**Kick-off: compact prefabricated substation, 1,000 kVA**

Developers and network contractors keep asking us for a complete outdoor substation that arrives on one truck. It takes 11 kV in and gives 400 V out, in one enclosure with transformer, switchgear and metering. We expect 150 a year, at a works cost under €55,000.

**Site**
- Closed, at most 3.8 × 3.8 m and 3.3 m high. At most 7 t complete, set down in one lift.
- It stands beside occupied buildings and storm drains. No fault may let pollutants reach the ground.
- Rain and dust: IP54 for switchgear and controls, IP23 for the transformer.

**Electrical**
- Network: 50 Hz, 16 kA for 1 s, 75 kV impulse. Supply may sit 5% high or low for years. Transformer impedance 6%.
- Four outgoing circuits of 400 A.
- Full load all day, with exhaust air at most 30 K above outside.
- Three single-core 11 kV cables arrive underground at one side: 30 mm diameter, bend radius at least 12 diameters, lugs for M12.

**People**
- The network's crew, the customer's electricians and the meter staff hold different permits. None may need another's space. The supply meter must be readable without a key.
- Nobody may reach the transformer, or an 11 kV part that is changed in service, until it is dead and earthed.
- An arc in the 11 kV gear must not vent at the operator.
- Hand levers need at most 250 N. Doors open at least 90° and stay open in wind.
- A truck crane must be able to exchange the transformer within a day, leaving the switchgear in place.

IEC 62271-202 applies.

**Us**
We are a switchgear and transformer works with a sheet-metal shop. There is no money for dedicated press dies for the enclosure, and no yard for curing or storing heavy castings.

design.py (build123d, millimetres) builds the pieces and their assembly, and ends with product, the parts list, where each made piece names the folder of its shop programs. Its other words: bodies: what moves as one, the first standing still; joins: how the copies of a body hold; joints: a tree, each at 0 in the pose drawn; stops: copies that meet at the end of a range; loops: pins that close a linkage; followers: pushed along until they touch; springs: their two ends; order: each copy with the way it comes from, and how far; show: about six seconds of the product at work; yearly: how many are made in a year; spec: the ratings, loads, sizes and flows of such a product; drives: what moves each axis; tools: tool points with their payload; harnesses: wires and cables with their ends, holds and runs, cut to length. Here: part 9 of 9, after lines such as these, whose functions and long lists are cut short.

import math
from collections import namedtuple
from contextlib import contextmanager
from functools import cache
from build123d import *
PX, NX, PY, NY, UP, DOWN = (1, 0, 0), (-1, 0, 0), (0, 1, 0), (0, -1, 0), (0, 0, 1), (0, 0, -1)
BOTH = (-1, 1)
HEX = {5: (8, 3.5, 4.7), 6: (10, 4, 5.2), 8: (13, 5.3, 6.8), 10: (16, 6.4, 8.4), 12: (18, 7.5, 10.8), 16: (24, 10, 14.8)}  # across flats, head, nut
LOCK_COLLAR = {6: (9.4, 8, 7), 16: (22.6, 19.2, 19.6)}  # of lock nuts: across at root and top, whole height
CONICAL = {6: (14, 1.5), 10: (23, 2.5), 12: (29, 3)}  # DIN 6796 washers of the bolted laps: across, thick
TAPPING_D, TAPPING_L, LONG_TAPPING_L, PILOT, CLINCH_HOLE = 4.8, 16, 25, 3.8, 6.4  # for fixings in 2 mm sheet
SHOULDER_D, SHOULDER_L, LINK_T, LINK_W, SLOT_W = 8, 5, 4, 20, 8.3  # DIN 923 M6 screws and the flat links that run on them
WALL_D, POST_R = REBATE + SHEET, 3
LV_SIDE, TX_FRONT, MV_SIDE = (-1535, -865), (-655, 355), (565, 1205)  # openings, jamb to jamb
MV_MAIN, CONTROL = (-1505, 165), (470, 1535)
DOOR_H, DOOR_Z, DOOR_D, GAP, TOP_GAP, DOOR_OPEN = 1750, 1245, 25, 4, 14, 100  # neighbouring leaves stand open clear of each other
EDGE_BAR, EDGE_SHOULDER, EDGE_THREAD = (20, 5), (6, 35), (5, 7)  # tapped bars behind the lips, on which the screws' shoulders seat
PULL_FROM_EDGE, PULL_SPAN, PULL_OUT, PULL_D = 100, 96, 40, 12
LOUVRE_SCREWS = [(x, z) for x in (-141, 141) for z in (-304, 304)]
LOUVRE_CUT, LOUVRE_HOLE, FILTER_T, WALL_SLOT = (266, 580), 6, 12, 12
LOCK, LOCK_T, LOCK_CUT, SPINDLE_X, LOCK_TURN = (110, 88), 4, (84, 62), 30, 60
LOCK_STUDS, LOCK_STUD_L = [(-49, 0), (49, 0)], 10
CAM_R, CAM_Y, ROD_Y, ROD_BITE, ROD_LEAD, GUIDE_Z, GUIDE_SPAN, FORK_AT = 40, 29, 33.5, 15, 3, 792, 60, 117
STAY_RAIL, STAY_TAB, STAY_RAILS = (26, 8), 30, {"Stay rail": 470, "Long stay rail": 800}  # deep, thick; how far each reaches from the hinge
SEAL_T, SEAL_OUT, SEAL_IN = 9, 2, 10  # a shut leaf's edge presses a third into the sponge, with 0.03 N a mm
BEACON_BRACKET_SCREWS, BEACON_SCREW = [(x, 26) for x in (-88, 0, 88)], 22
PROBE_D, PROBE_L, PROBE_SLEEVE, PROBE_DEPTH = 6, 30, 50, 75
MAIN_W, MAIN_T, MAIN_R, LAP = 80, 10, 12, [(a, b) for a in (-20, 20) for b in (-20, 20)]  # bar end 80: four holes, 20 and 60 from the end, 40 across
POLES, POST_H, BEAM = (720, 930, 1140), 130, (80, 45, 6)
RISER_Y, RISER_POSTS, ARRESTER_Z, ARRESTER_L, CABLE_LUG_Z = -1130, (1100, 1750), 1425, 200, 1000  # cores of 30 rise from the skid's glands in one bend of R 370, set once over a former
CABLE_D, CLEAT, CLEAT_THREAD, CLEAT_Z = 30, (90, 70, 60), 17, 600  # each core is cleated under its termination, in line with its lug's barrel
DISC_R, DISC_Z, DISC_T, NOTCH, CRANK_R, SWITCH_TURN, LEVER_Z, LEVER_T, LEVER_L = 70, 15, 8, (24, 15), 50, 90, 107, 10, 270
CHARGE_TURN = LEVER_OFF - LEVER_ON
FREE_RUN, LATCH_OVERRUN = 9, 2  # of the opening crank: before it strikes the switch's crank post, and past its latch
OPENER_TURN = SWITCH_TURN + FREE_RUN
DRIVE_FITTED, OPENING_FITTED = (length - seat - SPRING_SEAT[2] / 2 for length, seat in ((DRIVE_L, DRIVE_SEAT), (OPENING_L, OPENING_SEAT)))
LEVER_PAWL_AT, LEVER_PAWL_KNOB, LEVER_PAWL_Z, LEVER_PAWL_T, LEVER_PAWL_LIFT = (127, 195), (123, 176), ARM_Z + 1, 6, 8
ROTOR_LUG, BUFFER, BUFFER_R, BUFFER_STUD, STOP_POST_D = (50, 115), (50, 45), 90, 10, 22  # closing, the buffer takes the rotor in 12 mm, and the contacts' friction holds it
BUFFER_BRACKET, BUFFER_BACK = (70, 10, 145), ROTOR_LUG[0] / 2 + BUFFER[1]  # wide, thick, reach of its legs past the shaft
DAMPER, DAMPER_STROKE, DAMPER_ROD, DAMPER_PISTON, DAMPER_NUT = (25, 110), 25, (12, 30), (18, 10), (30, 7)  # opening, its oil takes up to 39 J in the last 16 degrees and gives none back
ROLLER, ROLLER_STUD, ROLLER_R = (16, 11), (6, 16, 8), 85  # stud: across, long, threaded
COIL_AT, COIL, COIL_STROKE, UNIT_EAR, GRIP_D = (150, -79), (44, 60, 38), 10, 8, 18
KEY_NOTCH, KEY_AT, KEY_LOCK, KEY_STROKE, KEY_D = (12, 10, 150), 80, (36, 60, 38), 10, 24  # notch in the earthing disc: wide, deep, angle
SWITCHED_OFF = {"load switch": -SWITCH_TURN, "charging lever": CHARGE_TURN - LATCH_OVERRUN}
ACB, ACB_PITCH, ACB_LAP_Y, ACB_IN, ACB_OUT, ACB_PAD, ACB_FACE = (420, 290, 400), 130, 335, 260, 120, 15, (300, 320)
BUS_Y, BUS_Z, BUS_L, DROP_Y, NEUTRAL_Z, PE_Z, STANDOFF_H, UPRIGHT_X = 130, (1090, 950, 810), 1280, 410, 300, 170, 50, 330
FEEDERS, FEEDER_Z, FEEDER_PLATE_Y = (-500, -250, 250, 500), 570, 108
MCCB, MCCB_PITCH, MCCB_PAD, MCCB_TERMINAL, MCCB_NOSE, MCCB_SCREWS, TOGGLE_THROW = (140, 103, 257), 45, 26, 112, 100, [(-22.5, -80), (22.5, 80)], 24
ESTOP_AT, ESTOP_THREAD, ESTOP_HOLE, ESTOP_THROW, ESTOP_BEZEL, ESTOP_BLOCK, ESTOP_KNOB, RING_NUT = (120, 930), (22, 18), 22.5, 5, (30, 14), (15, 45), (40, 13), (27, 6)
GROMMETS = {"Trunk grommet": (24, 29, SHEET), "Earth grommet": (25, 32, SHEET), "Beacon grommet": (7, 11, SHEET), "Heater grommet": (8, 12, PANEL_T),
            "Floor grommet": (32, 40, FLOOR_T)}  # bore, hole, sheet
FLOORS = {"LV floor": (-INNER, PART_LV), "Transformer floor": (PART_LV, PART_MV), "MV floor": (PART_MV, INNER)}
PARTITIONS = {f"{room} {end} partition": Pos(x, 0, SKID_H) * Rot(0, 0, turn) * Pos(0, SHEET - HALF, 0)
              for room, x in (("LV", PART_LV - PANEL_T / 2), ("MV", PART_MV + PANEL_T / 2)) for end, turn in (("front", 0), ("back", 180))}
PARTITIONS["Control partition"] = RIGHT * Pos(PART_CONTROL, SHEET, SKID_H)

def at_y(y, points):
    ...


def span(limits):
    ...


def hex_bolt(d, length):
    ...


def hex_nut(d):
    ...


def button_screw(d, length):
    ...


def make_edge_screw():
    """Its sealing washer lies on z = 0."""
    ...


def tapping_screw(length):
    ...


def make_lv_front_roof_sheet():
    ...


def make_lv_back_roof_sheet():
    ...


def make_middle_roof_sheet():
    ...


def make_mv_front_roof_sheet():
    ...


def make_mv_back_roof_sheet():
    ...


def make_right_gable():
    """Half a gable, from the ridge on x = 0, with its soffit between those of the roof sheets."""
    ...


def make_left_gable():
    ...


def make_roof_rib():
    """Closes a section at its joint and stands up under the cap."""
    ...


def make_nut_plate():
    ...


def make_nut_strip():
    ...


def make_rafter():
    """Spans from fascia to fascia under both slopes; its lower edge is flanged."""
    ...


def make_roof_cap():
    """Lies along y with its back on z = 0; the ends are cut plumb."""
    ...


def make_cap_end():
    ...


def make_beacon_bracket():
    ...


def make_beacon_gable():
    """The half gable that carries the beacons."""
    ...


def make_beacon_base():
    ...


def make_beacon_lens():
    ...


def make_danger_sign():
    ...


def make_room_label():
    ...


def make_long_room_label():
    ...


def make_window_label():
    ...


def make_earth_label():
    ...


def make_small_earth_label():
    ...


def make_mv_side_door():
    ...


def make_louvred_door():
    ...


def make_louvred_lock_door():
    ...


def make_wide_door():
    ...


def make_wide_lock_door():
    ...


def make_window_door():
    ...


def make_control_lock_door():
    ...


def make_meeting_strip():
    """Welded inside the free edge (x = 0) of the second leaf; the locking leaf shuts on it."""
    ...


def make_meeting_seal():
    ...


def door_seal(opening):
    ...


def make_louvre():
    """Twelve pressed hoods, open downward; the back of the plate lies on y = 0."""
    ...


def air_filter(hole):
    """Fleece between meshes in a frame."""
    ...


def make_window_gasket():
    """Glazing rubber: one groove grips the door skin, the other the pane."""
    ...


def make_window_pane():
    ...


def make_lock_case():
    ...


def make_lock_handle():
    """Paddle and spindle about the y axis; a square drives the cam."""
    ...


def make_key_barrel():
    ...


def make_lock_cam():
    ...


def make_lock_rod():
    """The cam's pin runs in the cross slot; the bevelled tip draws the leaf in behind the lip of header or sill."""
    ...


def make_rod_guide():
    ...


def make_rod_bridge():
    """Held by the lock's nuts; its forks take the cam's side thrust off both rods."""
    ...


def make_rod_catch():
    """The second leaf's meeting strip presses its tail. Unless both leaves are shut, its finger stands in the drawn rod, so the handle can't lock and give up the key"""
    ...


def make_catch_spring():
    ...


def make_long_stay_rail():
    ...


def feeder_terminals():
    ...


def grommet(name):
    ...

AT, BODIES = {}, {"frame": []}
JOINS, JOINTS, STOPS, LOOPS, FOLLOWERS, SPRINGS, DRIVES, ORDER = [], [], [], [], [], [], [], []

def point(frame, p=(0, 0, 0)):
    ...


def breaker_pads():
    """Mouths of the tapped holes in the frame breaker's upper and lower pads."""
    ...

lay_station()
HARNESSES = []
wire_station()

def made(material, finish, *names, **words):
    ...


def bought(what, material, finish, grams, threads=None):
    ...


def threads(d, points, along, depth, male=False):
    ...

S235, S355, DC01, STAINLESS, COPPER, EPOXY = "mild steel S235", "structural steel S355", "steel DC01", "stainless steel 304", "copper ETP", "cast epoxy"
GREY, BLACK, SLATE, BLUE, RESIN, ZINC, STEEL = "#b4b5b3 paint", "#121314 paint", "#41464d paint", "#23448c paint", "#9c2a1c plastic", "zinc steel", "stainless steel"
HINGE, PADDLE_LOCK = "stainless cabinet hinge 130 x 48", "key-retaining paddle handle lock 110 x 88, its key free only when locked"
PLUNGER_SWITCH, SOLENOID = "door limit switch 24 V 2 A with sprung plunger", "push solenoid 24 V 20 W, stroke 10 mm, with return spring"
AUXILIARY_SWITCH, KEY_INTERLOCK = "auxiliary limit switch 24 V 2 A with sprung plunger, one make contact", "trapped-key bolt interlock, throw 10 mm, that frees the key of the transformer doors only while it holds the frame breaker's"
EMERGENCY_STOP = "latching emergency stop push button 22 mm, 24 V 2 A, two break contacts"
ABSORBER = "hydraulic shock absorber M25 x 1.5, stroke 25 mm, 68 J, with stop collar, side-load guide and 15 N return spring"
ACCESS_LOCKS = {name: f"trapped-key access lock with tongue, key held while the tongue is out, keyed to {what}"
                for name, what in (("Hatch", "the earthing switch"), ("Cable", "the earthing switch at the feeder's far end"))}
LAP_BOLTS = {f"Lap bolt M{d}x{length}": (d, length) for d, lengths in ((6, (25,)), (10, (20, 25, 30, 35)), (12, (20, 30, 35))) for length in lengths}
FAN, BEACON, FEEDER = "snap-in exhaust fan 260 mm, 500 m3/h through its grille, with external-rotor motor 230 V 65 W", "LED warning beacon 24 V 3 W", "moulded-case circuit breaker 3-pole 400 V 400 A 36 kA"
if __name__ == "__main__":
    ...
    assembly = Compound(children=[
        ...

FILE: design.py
        *[at * make_edge_screw() for at in AT["Edge screw"]],  # Edge screw
        AT["MV side seal"][0] * door_seal(MV_SIDE),  # MV side seal-1
        AT["MV side door"][0] * make_mv_side_door(),  # MV side door-1
        *[at * make_danger_sign() for at in AT["Danger sign"]],  # Danger sign
        AT["Louvred door seal"][0] * door_seal(TX_FRONT),  # Louvred door seal-1
        AT["Louvred door"][0] * make_louvred_door(),  # Louvred door-1
        *[at * make_meeting_strip() for at in AT["Meeting strip"]],  # Meeting strip
        *[at * make_meeting_seal() for at in AT["Meeting seal"]],  # Meeting seal
        *[at * make_louvre() for at in AT["Louvre"]],  # Louvre
        *[at * air_filter(5) for at in AT["Air filter"]],  # Air filter
        *[at * button_screw(5, 12) for at in AT["Patch screw M5x12"]],  # Patch screw M5x12
        AT["Louvred lock door"][0] * make_louvred_lock_door(),  # Louvred lock door-1
        *[at * make_rod_guide() for at in AT["Rod guide"]],  # Rod guide
        *[at * make_lock_case() for at in AT["Lock case"]],  # Lock case
        *[at * make_lock_handle() for at in AT["Lock handle"]],  # Lock handle
        *[at * make_key_barrel() for at in AT["Key barrel"]],  # Key barrel
        *[at * make_rod_bridge() for at in AT["Rod bridge"]],  # Rod bridge
        AT["Rod catch"][0] * make_rod_catch(),  # Rod catch-1
        AT["Catch spring"][0] * make_catch_spring(),  # Catch spring-1
        *[at * hex_nut(5) for at in AT["Nut M5"]],  # Nut M5
        *[at * make_lock_cam() for at in AT["Lock cam"]],  # Lock cam
        *[at * make_lock_rod() for at in AT["Lock rod"]],  # Lock rod
        *[at * door_seal(MV_MAIN) for at in AT["Wide door seal"]],  # Wide door seal
        *[at * make_wide_door() for at in AT["Wide door"]],  # Wide door
        *[at * make_long_stay_rail() for at in AT["Long stay rail"]],  # Long stay rail
        *[at * make_wide_lock_door() for at in AT["Wide lock door"]],  # Wide lock door
        AT["Control door seal"][0] * door_seal(CONTROL),  # Control door seal-1
        AT["Window door"][0] * make_window_door(),  # Window door-1
        AT["Window gasket"][0] * make_window_gasket(),  # Window gasket-1
        AT["Window pane"][0] * make_window_pane(),  # Window pane-1
        AT["Window label"][0] * make_window_label(),  # Window label-1
        AT["Control lock door"][0] * make_control_lock_door(),  # Control lock door-1
        AT["LV front roof sheet"][0] * make_lv_front_roof_sheet(),  # LV front roof sheet-1
        *[at * make_nut_strip() for at in AT["Nut strip"]],  # Nut strip
        *[at * make_nut_plate() for at in AT["Nut plate"]],  # Nut plate
        AT["LV back roof sheet"][0] * make_lv_back_roof_sheet(),  # LV back roof sheet-1
        *[at * make_rafter() for at in AT["Rafter"]],  # Rafter
        AT["Left gable"][0] * make_left_gable(),  # Left gable-1
        *[at * make_right_gable() for at in AT["Right gable"]],  # Right gable
        *[at * make_roof_rib() for at in AT["Roof rib"]],  # Roof rib
        *[at * make_middle_roof_sheet() for at in AT["Middle roof sheet"]],  # Middle roof sheet
        AT["MV front roof sheet"][0] * make_mv_front_roof_sheet(),  # MV front roof sheet-1
        AT["MV back roof sheet"][0] * make_mv_back_roof_sheet(),  # MV back roof sheet-1
        AT["Beacon gable"][0] * make_beacon_gable(),  # Beacon gable-1
        *[at * make_roof_cap() for at in AT["Roof cap"]],  # Roof cap
        *[at * make_cap_end() for at in AT["Cap end"]],  # Cap end
        *[at * hex_bolt(10, 20) for at in AT["Cap bolt M10x20"]],  # Cap bolt M10x20
        *[at * grommet("Beacon grommet") for at in AT["Beacon grommet"]],  # Beacon grommet
        AT["Beacon bracket"][0] * make_beacon_bracket(),  # Beacon bracket-1
        *[at * make_beacon_base() for at in AT["Beacon base"]],  # Beacon base
        *[at * make_beacon_lens() for at in AT["Beacon lens"]],  # Beacon lens
        *[at * make_room_label() for at in AT["Room label"]],  # Room label
        AT["Long room label"][0] * make_long_room_label(),  # Long room label-1
        *[at * air_filter(LOUVRE_HOLE) for at in AT["Wall filter"]],  # Wall filter
        *[at * tapping_screw(LONG_TAPPING_L) for at in AT["Long tapping screw"]],  # Long tapping screw
        AT["Small earth label"][0] * make_small_earth_label(),  # Small earth label-1
        AT["Earth label"][0] * make_earth_label(),  # Earth label-1
    ])

DOOR_MOVES = (("lock", LOCK_TURN, 0.2), ("door", DOOR_OPEN, 0.6), ("second door", DOOR_OPEN, 0.6))  # in the order of opening: degrees, seconds

# Supplies
#   11 kV, 52.5 A: site cables > MV busbars with arresters and voltage sensors > load switch > 80 A fuses > wall bushings > MV coils in delta.
#   400 V, 1443 A: LV coils in star > links through the current transformers > frame breaker > busbars > four 400 A feeder breakers.
#   400 V, 10 A: 16 A fuses on the links > auxiliary fuse switch > both meters, and the control plate.
#   230 V, 6 A: main switch > a miniature breaker each for the fans (by the contactor), heaters (by the hygrostat), lamps and 24 V supply.
#   24 V, 3 A, with battery: monitor board > three Pt100 probes, stop button and door switch in one loop, fan contactor, two beacons, trip coils of the load
#          switch (through its auxiliary switch) and the frame breaker. The monitor also trips before the battery is flat.
#   Earth: star point > LV earth bar > main earth bar > MV earth bar; the core, the arresters, the MV panel, its earthing switch and every door have a lead of their own.
#          The cable screens have a bar of their own, linked to the arresters'. The roof and the covers are earthed through their screws.
product = {
    "name": "Compact prefabricated substation 1000 kVA, 11 / 0.4 kV",
    "yearly": 150,
    "pieces": {
        # skid and floor
        **made(S235, BLACK, "Front skid channel", "Right skid channel", "Back skid channel", "Left skid channel", "Cross member", "Lug box", "Web stiffener", "Earth boss",
               "Anchor post", "Transformer rail", "Earth lug", "Cable box", *FLOORS),
        **made(S355, BLACK, "Lifting pin"),
        **made("aluminium 5052-H32", SLATE, "MV gland plate", "Pilot gland plate", "Control gland plate", "Floor gland plate"),
        # walls
        **made(DC01, GREY, "MV corner post", "Control corner post", "Back corner post", "LV corner post", "LV door post", "MV door post", "Gable mullion",
               "Control back wall", "LV back wall", "LV left wall", "LV right wall", "LV side header", "LV side sill", "MV side header", "MV side sill", "Front header",
               "Front sill", "Louvred wall", "Wide header", "Wide sill", "Control header", "Control sill", *PARTITIONS,
               "Bushing partition", "Busbar partition", "Control tray", "Cross tray", "Long tray", "Gable tray", "MV tray"),
        **made(S235, GREY, "Front top rail", "Back top rail", "Gable top rail", "Hinge backing bar", "Jamb nut bar", "Transom nut bar"),
        **made(S355, GREY, "Stay bracket", "Side stay bracket"),
        # roof
        **made(DC01, GREY, "LV front roof sheet", "LV back roof sheet", "Middle roof sheet", "MV front roof sheet", "MV back roof sheet", "Right gable", "Left gable",
               "Beacon gable", "Rafter", "Roof rib", "Roof cap", "Cap end", "Beacon bracket"),
        **made(S235, GREY, "Nut plate", "Nut strip"),
        "Beacon base": bought(BEACON, "ABS", "white plastic", 90, threads(5, [(s * BEACON_SCREW, 0, 0) for s in BOTH], UP, 14)),
        "Beacon lens": bought(BEACON, "PC", "#e0140a plastic", 70),
        "Fan case": bought(FAN, "ASA", "#9c9d9f plastic", 1700),
        "Fan rotor": bought(FAN, "PA6-GF30", "black plastic", 500),
        # doors
        **made(DC01, GREY, "LV side door", "MV side door", "Louvred door", "Louvred lock door", "Wide door", "Wide lock door", "Window door", "Control lock door", "Meeting strip", "Rod guide"),
        **made(DC01, ZINC, "Rod bridge"),
        **made(DC01, SLATE, "Louvre"),
        **made(S235, GREY, "Hinge stile", *STAY_RAILS),
        **made(S355, ZINC, "Lock cam", "Lock rod", "Door stay", "Stay collar", "Rod catch"),
        **made(STAINLESS, STEEL, "Catch spring"),
        **made("aluminium 5052-H32", "#a81e14 paint", "Danger sign"),
        **made("aluminium 5052-H32", "#66763a paint", "Earth label", "Small earth label"),
        **made("aluminium 5052-H32", BLACK, "Window label"),
        **made(STAINLESS, "#7a6c58 paint", "Room label", "Long room label"),
        "Hinge frame wing": bought(HINGE, STAINLESS, STEEL, 150),
        "Hinge door wing": bought(HINGE, STAINLESS, STEEL, 130),
        "Lock case": bought(PADDLE_LOCK, "zinc", BLACK, 320, threads(5, at_y(0, LOCK_STUDS), PY, LOCK_STUD_L, male=True)),
        "Lock handle": bought(PADDLE_LOCK, "zinc", BLACK, 150, threads(6, [(0, CAM_Y + LINK_T - 0.2, 0)], NY, 13.8)),
        "Key barrel": bought(PADDLE_LOCK, "zinc", "chrome", 15),
        "Pull handle": bought("bow handle 96 mm, M5", "aluminium 6061-T6", BLACK, 50, threads(5, [(0, 0, s * PULL_SPAN / 2) for s in BOTH], NY, 14)),
        "Air filter": bought("panel filter G3 300 x 630 in a mesh frame", "galvanised steel DX51D", "#25272a paint", 650, threads(5, at_y(0, LOUVRE_SCREWS), PY, FILTER_T)),
        "Wall filter": bought("panel filter G3 300 x 630 in a mesh frame, plain holes", "galvanised steel DX51D", "#25272a paint", 650),
        "Window gasket": bought("EPDM glazing rubber, ring 340 x 250", "rubber EPDM", "black rubber", 200),
        "Window pane": bought("toughened glass 314 x 224 x 4", "glass", "clear", 700),
        **{f"{name} seal": bought(f"soft EPDM sponge strip 12 x {SEAL_T}, 8 kPa, frame {span(opening) - 2 * GAP} x {DOOR_H}", "foam", "black rubber", 120)
           for name, opening in (("LV side", LV_SIDE), ("MV side", MV_SIDE), ("Louvred door", TX_FRONT), ("Wide door", MV_MAIN), ("Control door", CONTROL))},
        "Meeting seal": bought(f"soft EPDM sponge strip 12 x {SEAL_T}, 8 kPa", "foam", "black rubber", 35),
        "Relief seal": bought("soft EPDM sponge strip 24 x 5, frame round a flap of 330 x 800, its outer half self-adhesive", "foam", "black rubber", 60),
        "Rail seal": bought("self-adhesive EPDM sponge block 93 x 61 x 20, cut out for an angle 50 x 5", "foam", "black rubber", 25),
        "Bar seal": bought("self-adhesive silicone sponge 50 x 120 x 6, cut out for a bar 80 x 10", "foam", "black rubber", 8),
        # transformer
        **made("grain-oriented electrical steel", "#2a2c30 plastic", "Core yoke", "Outer core leg", "Middle core leg"),
        **made(S235, BLUE, "Tie plate", "Lower yoke clamp", "Upper yoke clamp", "Transformer base", "Wheel fork", "Lifting eye", "Thrust plate", "Rail post"),
        **made("steel C45", ZINC, "Transformer wheel"),
        **made("aluminium winding", "#b5793a plastic", "LV winding", "MV winding"),
        **made("aluminium 1350", "aluminium", "Start bar", "Finish bar"),
        **made("pultruded GRP", "#c9c58a plastic", "Duct stick", "Lead rail"),
        **made("insulation winding", "#d8b21c plastic", "Insulating cylinder", "Core tube"),
        **made("G10 laminate", "#c9c58a plastic", "Yoke pad", "Yoke packing"),
        **made(EPOXY, RESIN, "MV coil casting", "Coil block"),
        **made("rubber EPDM", "black rubber", "Coil pad"),
        **made("brass C360", "brass", "Brass insert"),
        **made(COPPER, "#b02a1e plastic", "Short delta link", "Long delta link", "Middle MV lead", "Back MV lead", "Front MV lead"),
        **made(COPPER, "copper", "Tap link", "Star bar", "Front LV link", "Middle LV link", "Back LV link", "Neutral link", "Main earth bar", "MV earth bar"),
        "Temperature probe": bought(f"Pt100 probe {PROBE_D} x {PROBE_L} with a stiff sleeve of {PROBE_SLEEVE}", STAINLESS, STEEL, 5),
        # MV panel
        **made(DC01, GREY, "Switch bay back", "Switch bay front", "Cable bay back", "Cable bay front", "Switch bay end", "Cable bay end", "Cable cover", "Cover keeper",
               "MV panel lid", "Bay divider", "Busbar screen", "Mechanism cover", "Fuse cover", "Fuse hatch", "Hatch surround", "Plenum baffle"),
        **made(S235, GREY, "Insulator beam", "Cleat rail", "Panel rib"),
        **made(EPOXY, RESIN, "Post insulator", "Switch rotor", "Wall bushing"),
        **made(COPPER, "copper", "Line contact", "Fuse contact", "Earthing contact", "Switch blade", "Blade carrier", "Earthing blade", "Pressure blade", "Bushing conductor",
               "Arrester earth bar", "Screen earth bar", "Screen earth link"),
        **made("copper CuCr1Zr", "copper", "Arcing blade"),
        **made("beryllium copper", "copper", "Arcing contact"),
        **made("tungsten-copper contact", "bronze", "Blade tip", "Contact tip"),
        **made(COPPER, "#b02a1e plastic", "MV busbar", "Short fuse tail", "Middle fuse tail", "Long fuse tail"),
        **made("beryllium copper", "copper", "Fuse clip", flexible=True),
        **made("GPO-3 laminate", "#e6e0cf plastic", "Arc chute", "Busbar barrier", "Link comb", "Striker flap", "Switch deck"),
        **made("spring steel", "blackened steel", "Contact spring", "Toggle spring", "Drive spring", "Opening spring"),
        **made(S355, ZINC, "Drive stub", "Tail stub", "Earthing shaft", "Switch disc", "Lever spacer", "Switch lever", "Toggle link", "Toggle anchor", "Mechanism pillar",
               "Interlock bar", "Mechanism plate", "Latch disc", "Crank post", "Stop post", "Interlock pin", "Charging hub", "Charging arm", "Charging lever", "Drive link", "Position pointer", "Trip shaft",
               "Buffer bracket", "Opening crank", "Opening hub", "Opening post", "Opening dog", "Opening anchor", "Opening link", "Spring seat", "Lever blocker", "Cover pawl",
               "Lever pawl", "Pawl post"),
        **made("wear steel 450 HB", "blackened steel", "Trip latch"),
        **made("bronze CuSn12", "bronze", "Shaft bush", "Trip bush", "Bearing sleeve"),
        **made("brass C360", "brass", "Blade spacer", "Braid spacer", "Guide pin"),
        "Fuse window": bought("laminated safety glass 160 x 300 x 6", "glass", "clear", 720),
        **{f"{name} lock": bought(what, "zinc", "chrome", 450) for name, what in ACCESS_LOCKS.items()},
        **{f"{name} tongue": bought(what, STAINLESS, STEEL, 80) for name, what in ACCESS_LOCKS.items()},
        "Cable cleat": bought("two-bolt cable cleat for one core of 26 to 38, M10 in its foot", "PA6-GF30 V0", "black plastic", 220, threads(10, [(0, 0, 0)], NY, CLEAT_THREAD)),
        **{name: bought(f"fixed taper handle 24 x {length}, M8", "bakelite", "black plastic", length // 2, threads(8, [(0, 0, 0)], DOWN, 8, male=True)) for name, length in (("Grip", 80), ("Long grip", 120))},
        "Rubber buffer": bought("rubber buffer 50 x 45, NBR 70 Shore A, stud M10 x 10 with thread lock", "rubber", "black rubber", 150, threads(BUFFER_STUD, [(0, 0, 0)], DOWN, BUFFER_BRACKET[1], male=True)),
        "Shock absorber": bought(ABSORBER, "steel C45", "blackened steel", 260, threads(DAMPER[0], [(0, 0, 0)], DOWN, DAMPER[1], male=True)),
        "Absorber rod": bought(ABSORBER, STAINLESS, STEEL, 60),
        "Absorber nut": bought("thin lock nut M25 x 1.5", "steel C45", "blackened steel", 16, threads(DAMPER[0], [(0, 0, 0)], UP, DAMPER_NUT[1])),
        "Latch roller": bought("needle cam follower KR16, stud 6 h7 with M6 end and thread lock", "bearing steel 100Cr6", "blackened steel", 19, threads(ROLLER_STUD[0], [(0, 0, ROLLER_STUD[2] - ROLLER_STUD[1])], DOWN, ROLLER_STUD[2], male=True)),
        "Trip coil": bought(SOLENOID, S235, ZINC, 600),
        "Trip plunger": bought(SOLENOID, STAINLESS, STEEL, 30),
        "Auxiliary switch": bought(AUXILIARY_SWITCH, "PA6-GF30 V0", "black plastic", 35),
        "Auxiliary plunger": bought(AUXILIARY_SWITCH, STAINLESS, STEEL, 15),
        "Key interlock": bought(KEY_INTERLOCK, "zinc", "chrome", 550),
        "Key bolt": bought(KEY_INTERLOCK, STAINLESS, STEEL, 30),
        "MV fuse": bought("HV fuse 292, 12 kV 80 A, with striker", "porcelain", "#7a3a24 plastic", 2300),
        "Surge arrester": bought("zinc oxide surge arrester 12 kV 10 kA", "silicone", "#8a8f96 plastic", 1400, threads(10, [(0, 0, 0)], UP, 20) + threads(10, [(0, 0, ARRESTER_L)], DOWN, 20)),
        "Voltage sensor": bought("capacitive voltage sensor 12 kV 20 pF, post type 130 mm, with its lead", EPOXY, RESIN, 750, threads(10, [(0, 0, 0)], UP, 20) + threads(10, [(0, 0, POST_H)], DOWN, 20)),
        "Live indicator": bought("voltage indicator 96 x 96 with its panel clip", "PC V0", "black plastic", 200),
        # LV board
        **made(DC01, GREY, "Board side", "Metering side", "Breaker shelf", "Feeder plate", "Board lid", "Feeder cover", "Incomer cover", "Meter cover", "Cover mullion",
               "Board plinth", "Fuse switch bracket"),
        **made(S355, ZINC, "Lap plate"),
        **made(S235, GREY, "Board foot", "Busbar upright"),
        **made(COPPER, "copper", "Dropper L1", "Dropper L2", "Dropper L3", "LV busbar", "Feeder bar L1", "Feeder bar L2", "Feeder bar L3", "Neutral bar", "Neutral dropper", "LV earth bar", "Star point bond"),
        "Frame breaker": bought("fixed air circuit breaker 3-pole 400 V 1600 A 50 kA, with self-cutting 24 V shunt trip and a lock whose key is free only when locked open", "BMC", "#3a3d42 plastic", 44000,
                                threads(12, breaker_pads()[0], PX, ACB_PAD) + threads(12, breaker_pads()[1], UP, ACB_PAD)),
        "Feeder breaker": bought(FEEDER, "BMC", "#6f7880 plastic", 5400, threads(10, feeder_terminals(), PY, 18)),
        "Feeder toggle": bought(FEEDER, "PA6-GF30 V0", "black plastic", 30),
        "Busbar standoff": bought("standoff insulator 1 kV 50 mm, M10", "BMC", RESIN, 170, threads(10, [(0, 0, 0)], DOWN, 10, male=True) + threads(10, [(0, 0, STANDOFF_H)], DOWN, 16)),
        "Current transformer": bought("current transformer 1500 / 5 A for bar 80 x 10, with clamp screws and shorting link", "PC V0", "black plastic", 800),
        "Flexible connector": bought("laminated copper expansion connector 80 x 10 x 290, 1600 A, tinned ends", COPPER, "copper", 2100),
        "Tap fuse": bought("busbar fuse holder with M6 stud and HRC link 400 V 16 A 80 kA", "BMC", "black plastic", 130, threads(6, [(0, 0, 0)], NY, MAIN_T, male=True)),
        "Auxiliary fuse switch": bought("fuse switch 3-pole 400 V with 10 A links, and N and PE terminals", "PA6-GF30 V0", "#6f7880 plastic", 800),
        "Panel meter": bought("power meter 96 x 96 with its panel clip", "PC V0", "black plastic", 350),
        # control room
        **made(DC01, GREY, "Control plate"),
        **made(S235, GREY, "Control foot"),
        **made("FR4", "green plastic", "Monitor board"),
        "Board standoff": {"bought": "STANDOFF M3x10"},
        "DIN rail": bought("DIN rail 35 x 7.5 x 700", "galvanised steel DX51D", ZINC, 230),
        "Terminal rail": bought("DIN rail 35 x 7.5 x 300", "galvanised steel DX51D", ZINC, 100),
        "Door switch": bought(PLUNGER_SWITCH, "PA6-GF30 V0", "#d8b21c plastic", 90),
        "Door switch plunger": bought(PLUNGER_SWITCH, STAINLESS, STEEL, 30),
        "Stop button": bought(EMERGENCY_STOP, "PA6-GF30 V0", "#d8b21c plastic", 35, threads(ESTOP_THREAD[0], [(0, 0, 0)], DOWN, ESTOP_THREAD[1], male=True)),
        "Stop knob": bought(EMERGENCY_STOP, "PA6-GF30 V0", "#e0140a plastic", 15),
        "Ring nut": bought("ring nut M22 x 1.5", "PA6-GF30 V0", "black plastic", 2, threads(ESTOP_THREAD[0], [(0, 0, 0)], UP, RING_NUT[1])),
        **{name: bought(f"rubber grommet, bore {bore}, for a hole of {hole} in {t} mm sheet", "rubber EPDM", "black rubber", round(hole / 8)) for name, (bore, hole, t) in GROMMETS.items()},
        "Wiring duct": bought("slotted wiring duct 40 x 60 x 700", "PVC", "grey plastic", 250),
        "Duct lid": bought("snap-on lid for wiring duct, 40 x 700", "PVC", "grey plastic", 70),
        "Main switch": bought("modular switch 2-pole 230 V 40 A with rail clip", "PA6 V0", "white plastic", 170),
        "Miniature breaker": bought("miniature circuit breaker 2-pole 230 V 6 A with rail clip", "PA6 V0", "white plastic", 220),
        "Fan contactor": bought("contactor 230 V 20 A, coil 24 V, with rail clip", "PA6 V0", "white plastic", 230),
        "Hygrostat": bought("hygrostat with thermostat 230 V 5 A with rail clip", "PA6 V0", "grey plastic", 100),
        "Power supply": bought("DC UPS 230 V to 24 V 75 W with built-in 2.5 Ah LiFePO4 battery, BMS and thermistor, class II, with rail clip", "PC V0", "grey plastic", 1100),
        "Terminal row": bought("row of 40 terminal blocks 2.5 mm2, each with its rail clip", "PA6 V0", "grey plastic", 320),
        "Energy meter": bought("three-phase energy meter 400 V 5 A", "PC V0", "#5a6468 plastic", 1500),
        "Room lamp": bought("LED bulkhead lamp 230 V 8 W, class II", "PC V0", "white plastic", 300),
        "Heater": bought("cabinet heater 230 V 100 W with thermostat and thermal fuse", "aluminium 6063-T6", "aluminium", 400),
        # fasteners
        **{name: {"bought": f"ISO4017 {name.split()[-1]}"} for name in AT if name.startswith("Bolt ")},
        **{name: {"bought": f"ISO7380 {name.split()[-1]}", "finish": STEEL} for name in AT if name.startswith("Screw ")},
        **{name: {"bought": f"ISO4032 {name.split()[-1]}"} for name in AT if name.startswith("Nut M")},
        "Cap bolt M10x20": {"bought": "ISO4017 M10x20", "finish": SLATE},
        **{name: bought(f"hexagon bolt {name.split()[-1]} with captive conical washer, DIN 6900-5", "bolt steel 23MnB4", ZINC, round(d * d * (length + 30) / 170),
                        threads(d, [(0, 0, 0)], DOWN, length - CONICAL[d][1], male=True)) for name, (d, length) in LAP_BOLTS.items()},
        "Flange screw": bought("flanged button screw M6x12 with nylon locking patch", STAINLESS, STEEL, 4, threads(6, [(0, 0, 0)], DOWN, 12, male=True)),
        **{f"Patch screw M{d}x{length}": bought(f"button screw M{d}x{length} with nylon locking patch", STAINLESS, STEEL, grams, threads(d, [(0, 0, 0)], DOWN, length, male=True))
           for d, length, grams in ((5, 12, 2.5), (6, 16, 4), (6, 35, 8))},
        "Patch bolt M12x25": bought("hexagon bolt M12x25 with thread lock", "bolt steel 23MnB4", ZINC, 36, threads(12, [(0, 0, 0)], DOWN, 25, male=True)),
        "One-way screw M5x10": bought("tamper-proof one-way pan screw M5x10", STAINLESS, STEEL, 2.5, threads(5, [(0, 0, 0)], DOWN, 10, male=True)),
        "Lap nut M10": bought("hexagon nut M10 with captive conical washer", "bolt steel 23MnB4", ZINC, 17, threads(10, [(0, 0, CONICAL[10][1])], UP, HEX[10][2])),
        "Edge screw": bought("button head shoulder screw 6 x 35, M5, with bonded sealing washer", STAINLESS, STEEL, 10, threads(EDGE_THREAD[0], [(0, 0, -WALL_D)], DOWN, EDGE_THREAD[1], male=True)),
        "Tapping screw": {"bought": f"TAPPING {TAPPING_D}x{TAPPING_L}"},
        "Long tapping screw": {"bought": f"TAPPING {TAPPING_D}x{LONG_TAPPING_L}"},
        "Clinch nut": {"bought": "CLINCH M5"},
        **{f"Lock nut M{d}": {"bought": f"ISO7040 M{d}"} for d in LOCK_COLLAR},
        "Shoulder screw": bought("shoulder screw DIN 923 M6 x 5 with thread lock", STAINLESS, STEEL, 7, threads(6, [(0, 0, 0)], DOWN, 9, male=True)),
    },
    "bodies": BODIES,
    "joins": JOINS,
    "joints": JOINTS,
    "stops": STOPS,
    "loops": LOOPS,
    "followers": FOLLOWERS,
    "springs": SPRINGS,
    "drives": DRIVES,
    "harnesses": HARNESSES,
    "order": ORDER,
    "show": [
        *({"move": {f"{name} {part}": turn for name in ("mv", "control", "lv")}, "seconds": seconds} for part, turn, seconds in DOOR_MOVES),
        {"move": {**{f"fan {n}": 720 for n in (1, 2, 3)}, **{f"feeder {n + 1}": TOGGLE_THROW for n in range(len(FEEDERS))}, "stop button": ESTOP_THROW, "trip coil": COIL_STROKE}, "seconds": 0.8},
        {"move": {"opening crank": -FREE_RUN}, "seconds": 0.1},
        {"move": {"opening crank": -OPENER_TURN, "load switch": -SWITCH_TURN, "charging lever": 0}, "seconds": 0.3},
        {"move": {"stop button": 0, "trip coil": 0, "lever pawl": LEVER_PAWL_LIFT, "load switch": -SWITCH_TURN, "charging lever": CHARGE_TURN - LATCH_OVERRUN - OPENER_TURN}, "seconds": 0.2},
        {"move": {"opening crank": LATCH_OVERRUN, "load switch": -SWITCH_TURN, "charging lever": CHARGE_TURN}, "seconds": 0.4},
        {"move": {"opening crank": 0, "lever pawl": 0, **SWITCHED_OFF, "interlock": NOTCH[1]}, "seconds": 0.2},
        {"move": {"earthing switch": SWITCH_TURN}, "seconds": 0.3},
        {"move": {"key bolt": KEY_STROKE}, "seconds": 0.1},  # locks the earth on, and frees the key of the transformer room
        *({"move": {f"front {part}": turn}, "seconds": seconds} for part, turn, seconds in DOOR_MOVES),
        *({"move": {f"front {part}": 0}, "seconds": seconds / 2} for part, _, seconds in reversed(DOOR_MOVES)),
        {"move": {"key bolt": 0}, "seconds": 0.1},
        {"move": {"earthing switch": 0}, "seconds": 0.3},
        {"move": {"interlock": 0, "lever pawl": LEVER_PAWL_LIFT}, "seconds": 0.2},
        {"move": {"load switch": -SWITCH_TURN, "charging lever": 0}, "seconds": 0.5},
        {"move": {"load switch": 0, "charging lever": 0, "lever pawl": 0}, "seconds": 0.3},
    ],
    "spec": {
        "size": [3410, 3340, 2920],
        "grams": 5_800_000,
        "volts": 11000, "amps": 52.5, "hz": 50, "ka": 16, "bil_kv": 75, "watts_lost": 12000, "ip": "IP23", "use": "outdoor",
        "cooling": "AN",  # the coils cool by natural draught, in a room that the fans air
        "loads": [{"joint": name, "newtons": 250} for name in ("charging lever", "earthing switch")],  # the most that a hand lever of switchgear may ask
        "hot": {f"Heater-{n}": 85 for n in (1, 2, 3)},
        "mates": [["MV fuse-1", "HV fuse 292"], ["Fuse clip-1", "HV clips 292", point(AT["MV fuse"][0]), UP], ["DIN rail-1", "DIN rail"], ["Pilot gland plate-1", "gland hole M20"],
                  ["Control gland plate-1", "gland hole M20"], ["Meter cover-1", "cutout 96"], ["MV busbar-1", "bar end 40"],
                  ["Control plate-1", "22 mm hole", point(AT["Stop button"][0]), PX]],
        "swap": {"pull": [0, -1, 0], "grip": "MV fuse-1", "release": "earthing switch", "live": False, "tools": True},  # the earth, locked on, frees the key of the fuse hatch, whose lock keeps it until the hatch is back
    },
}
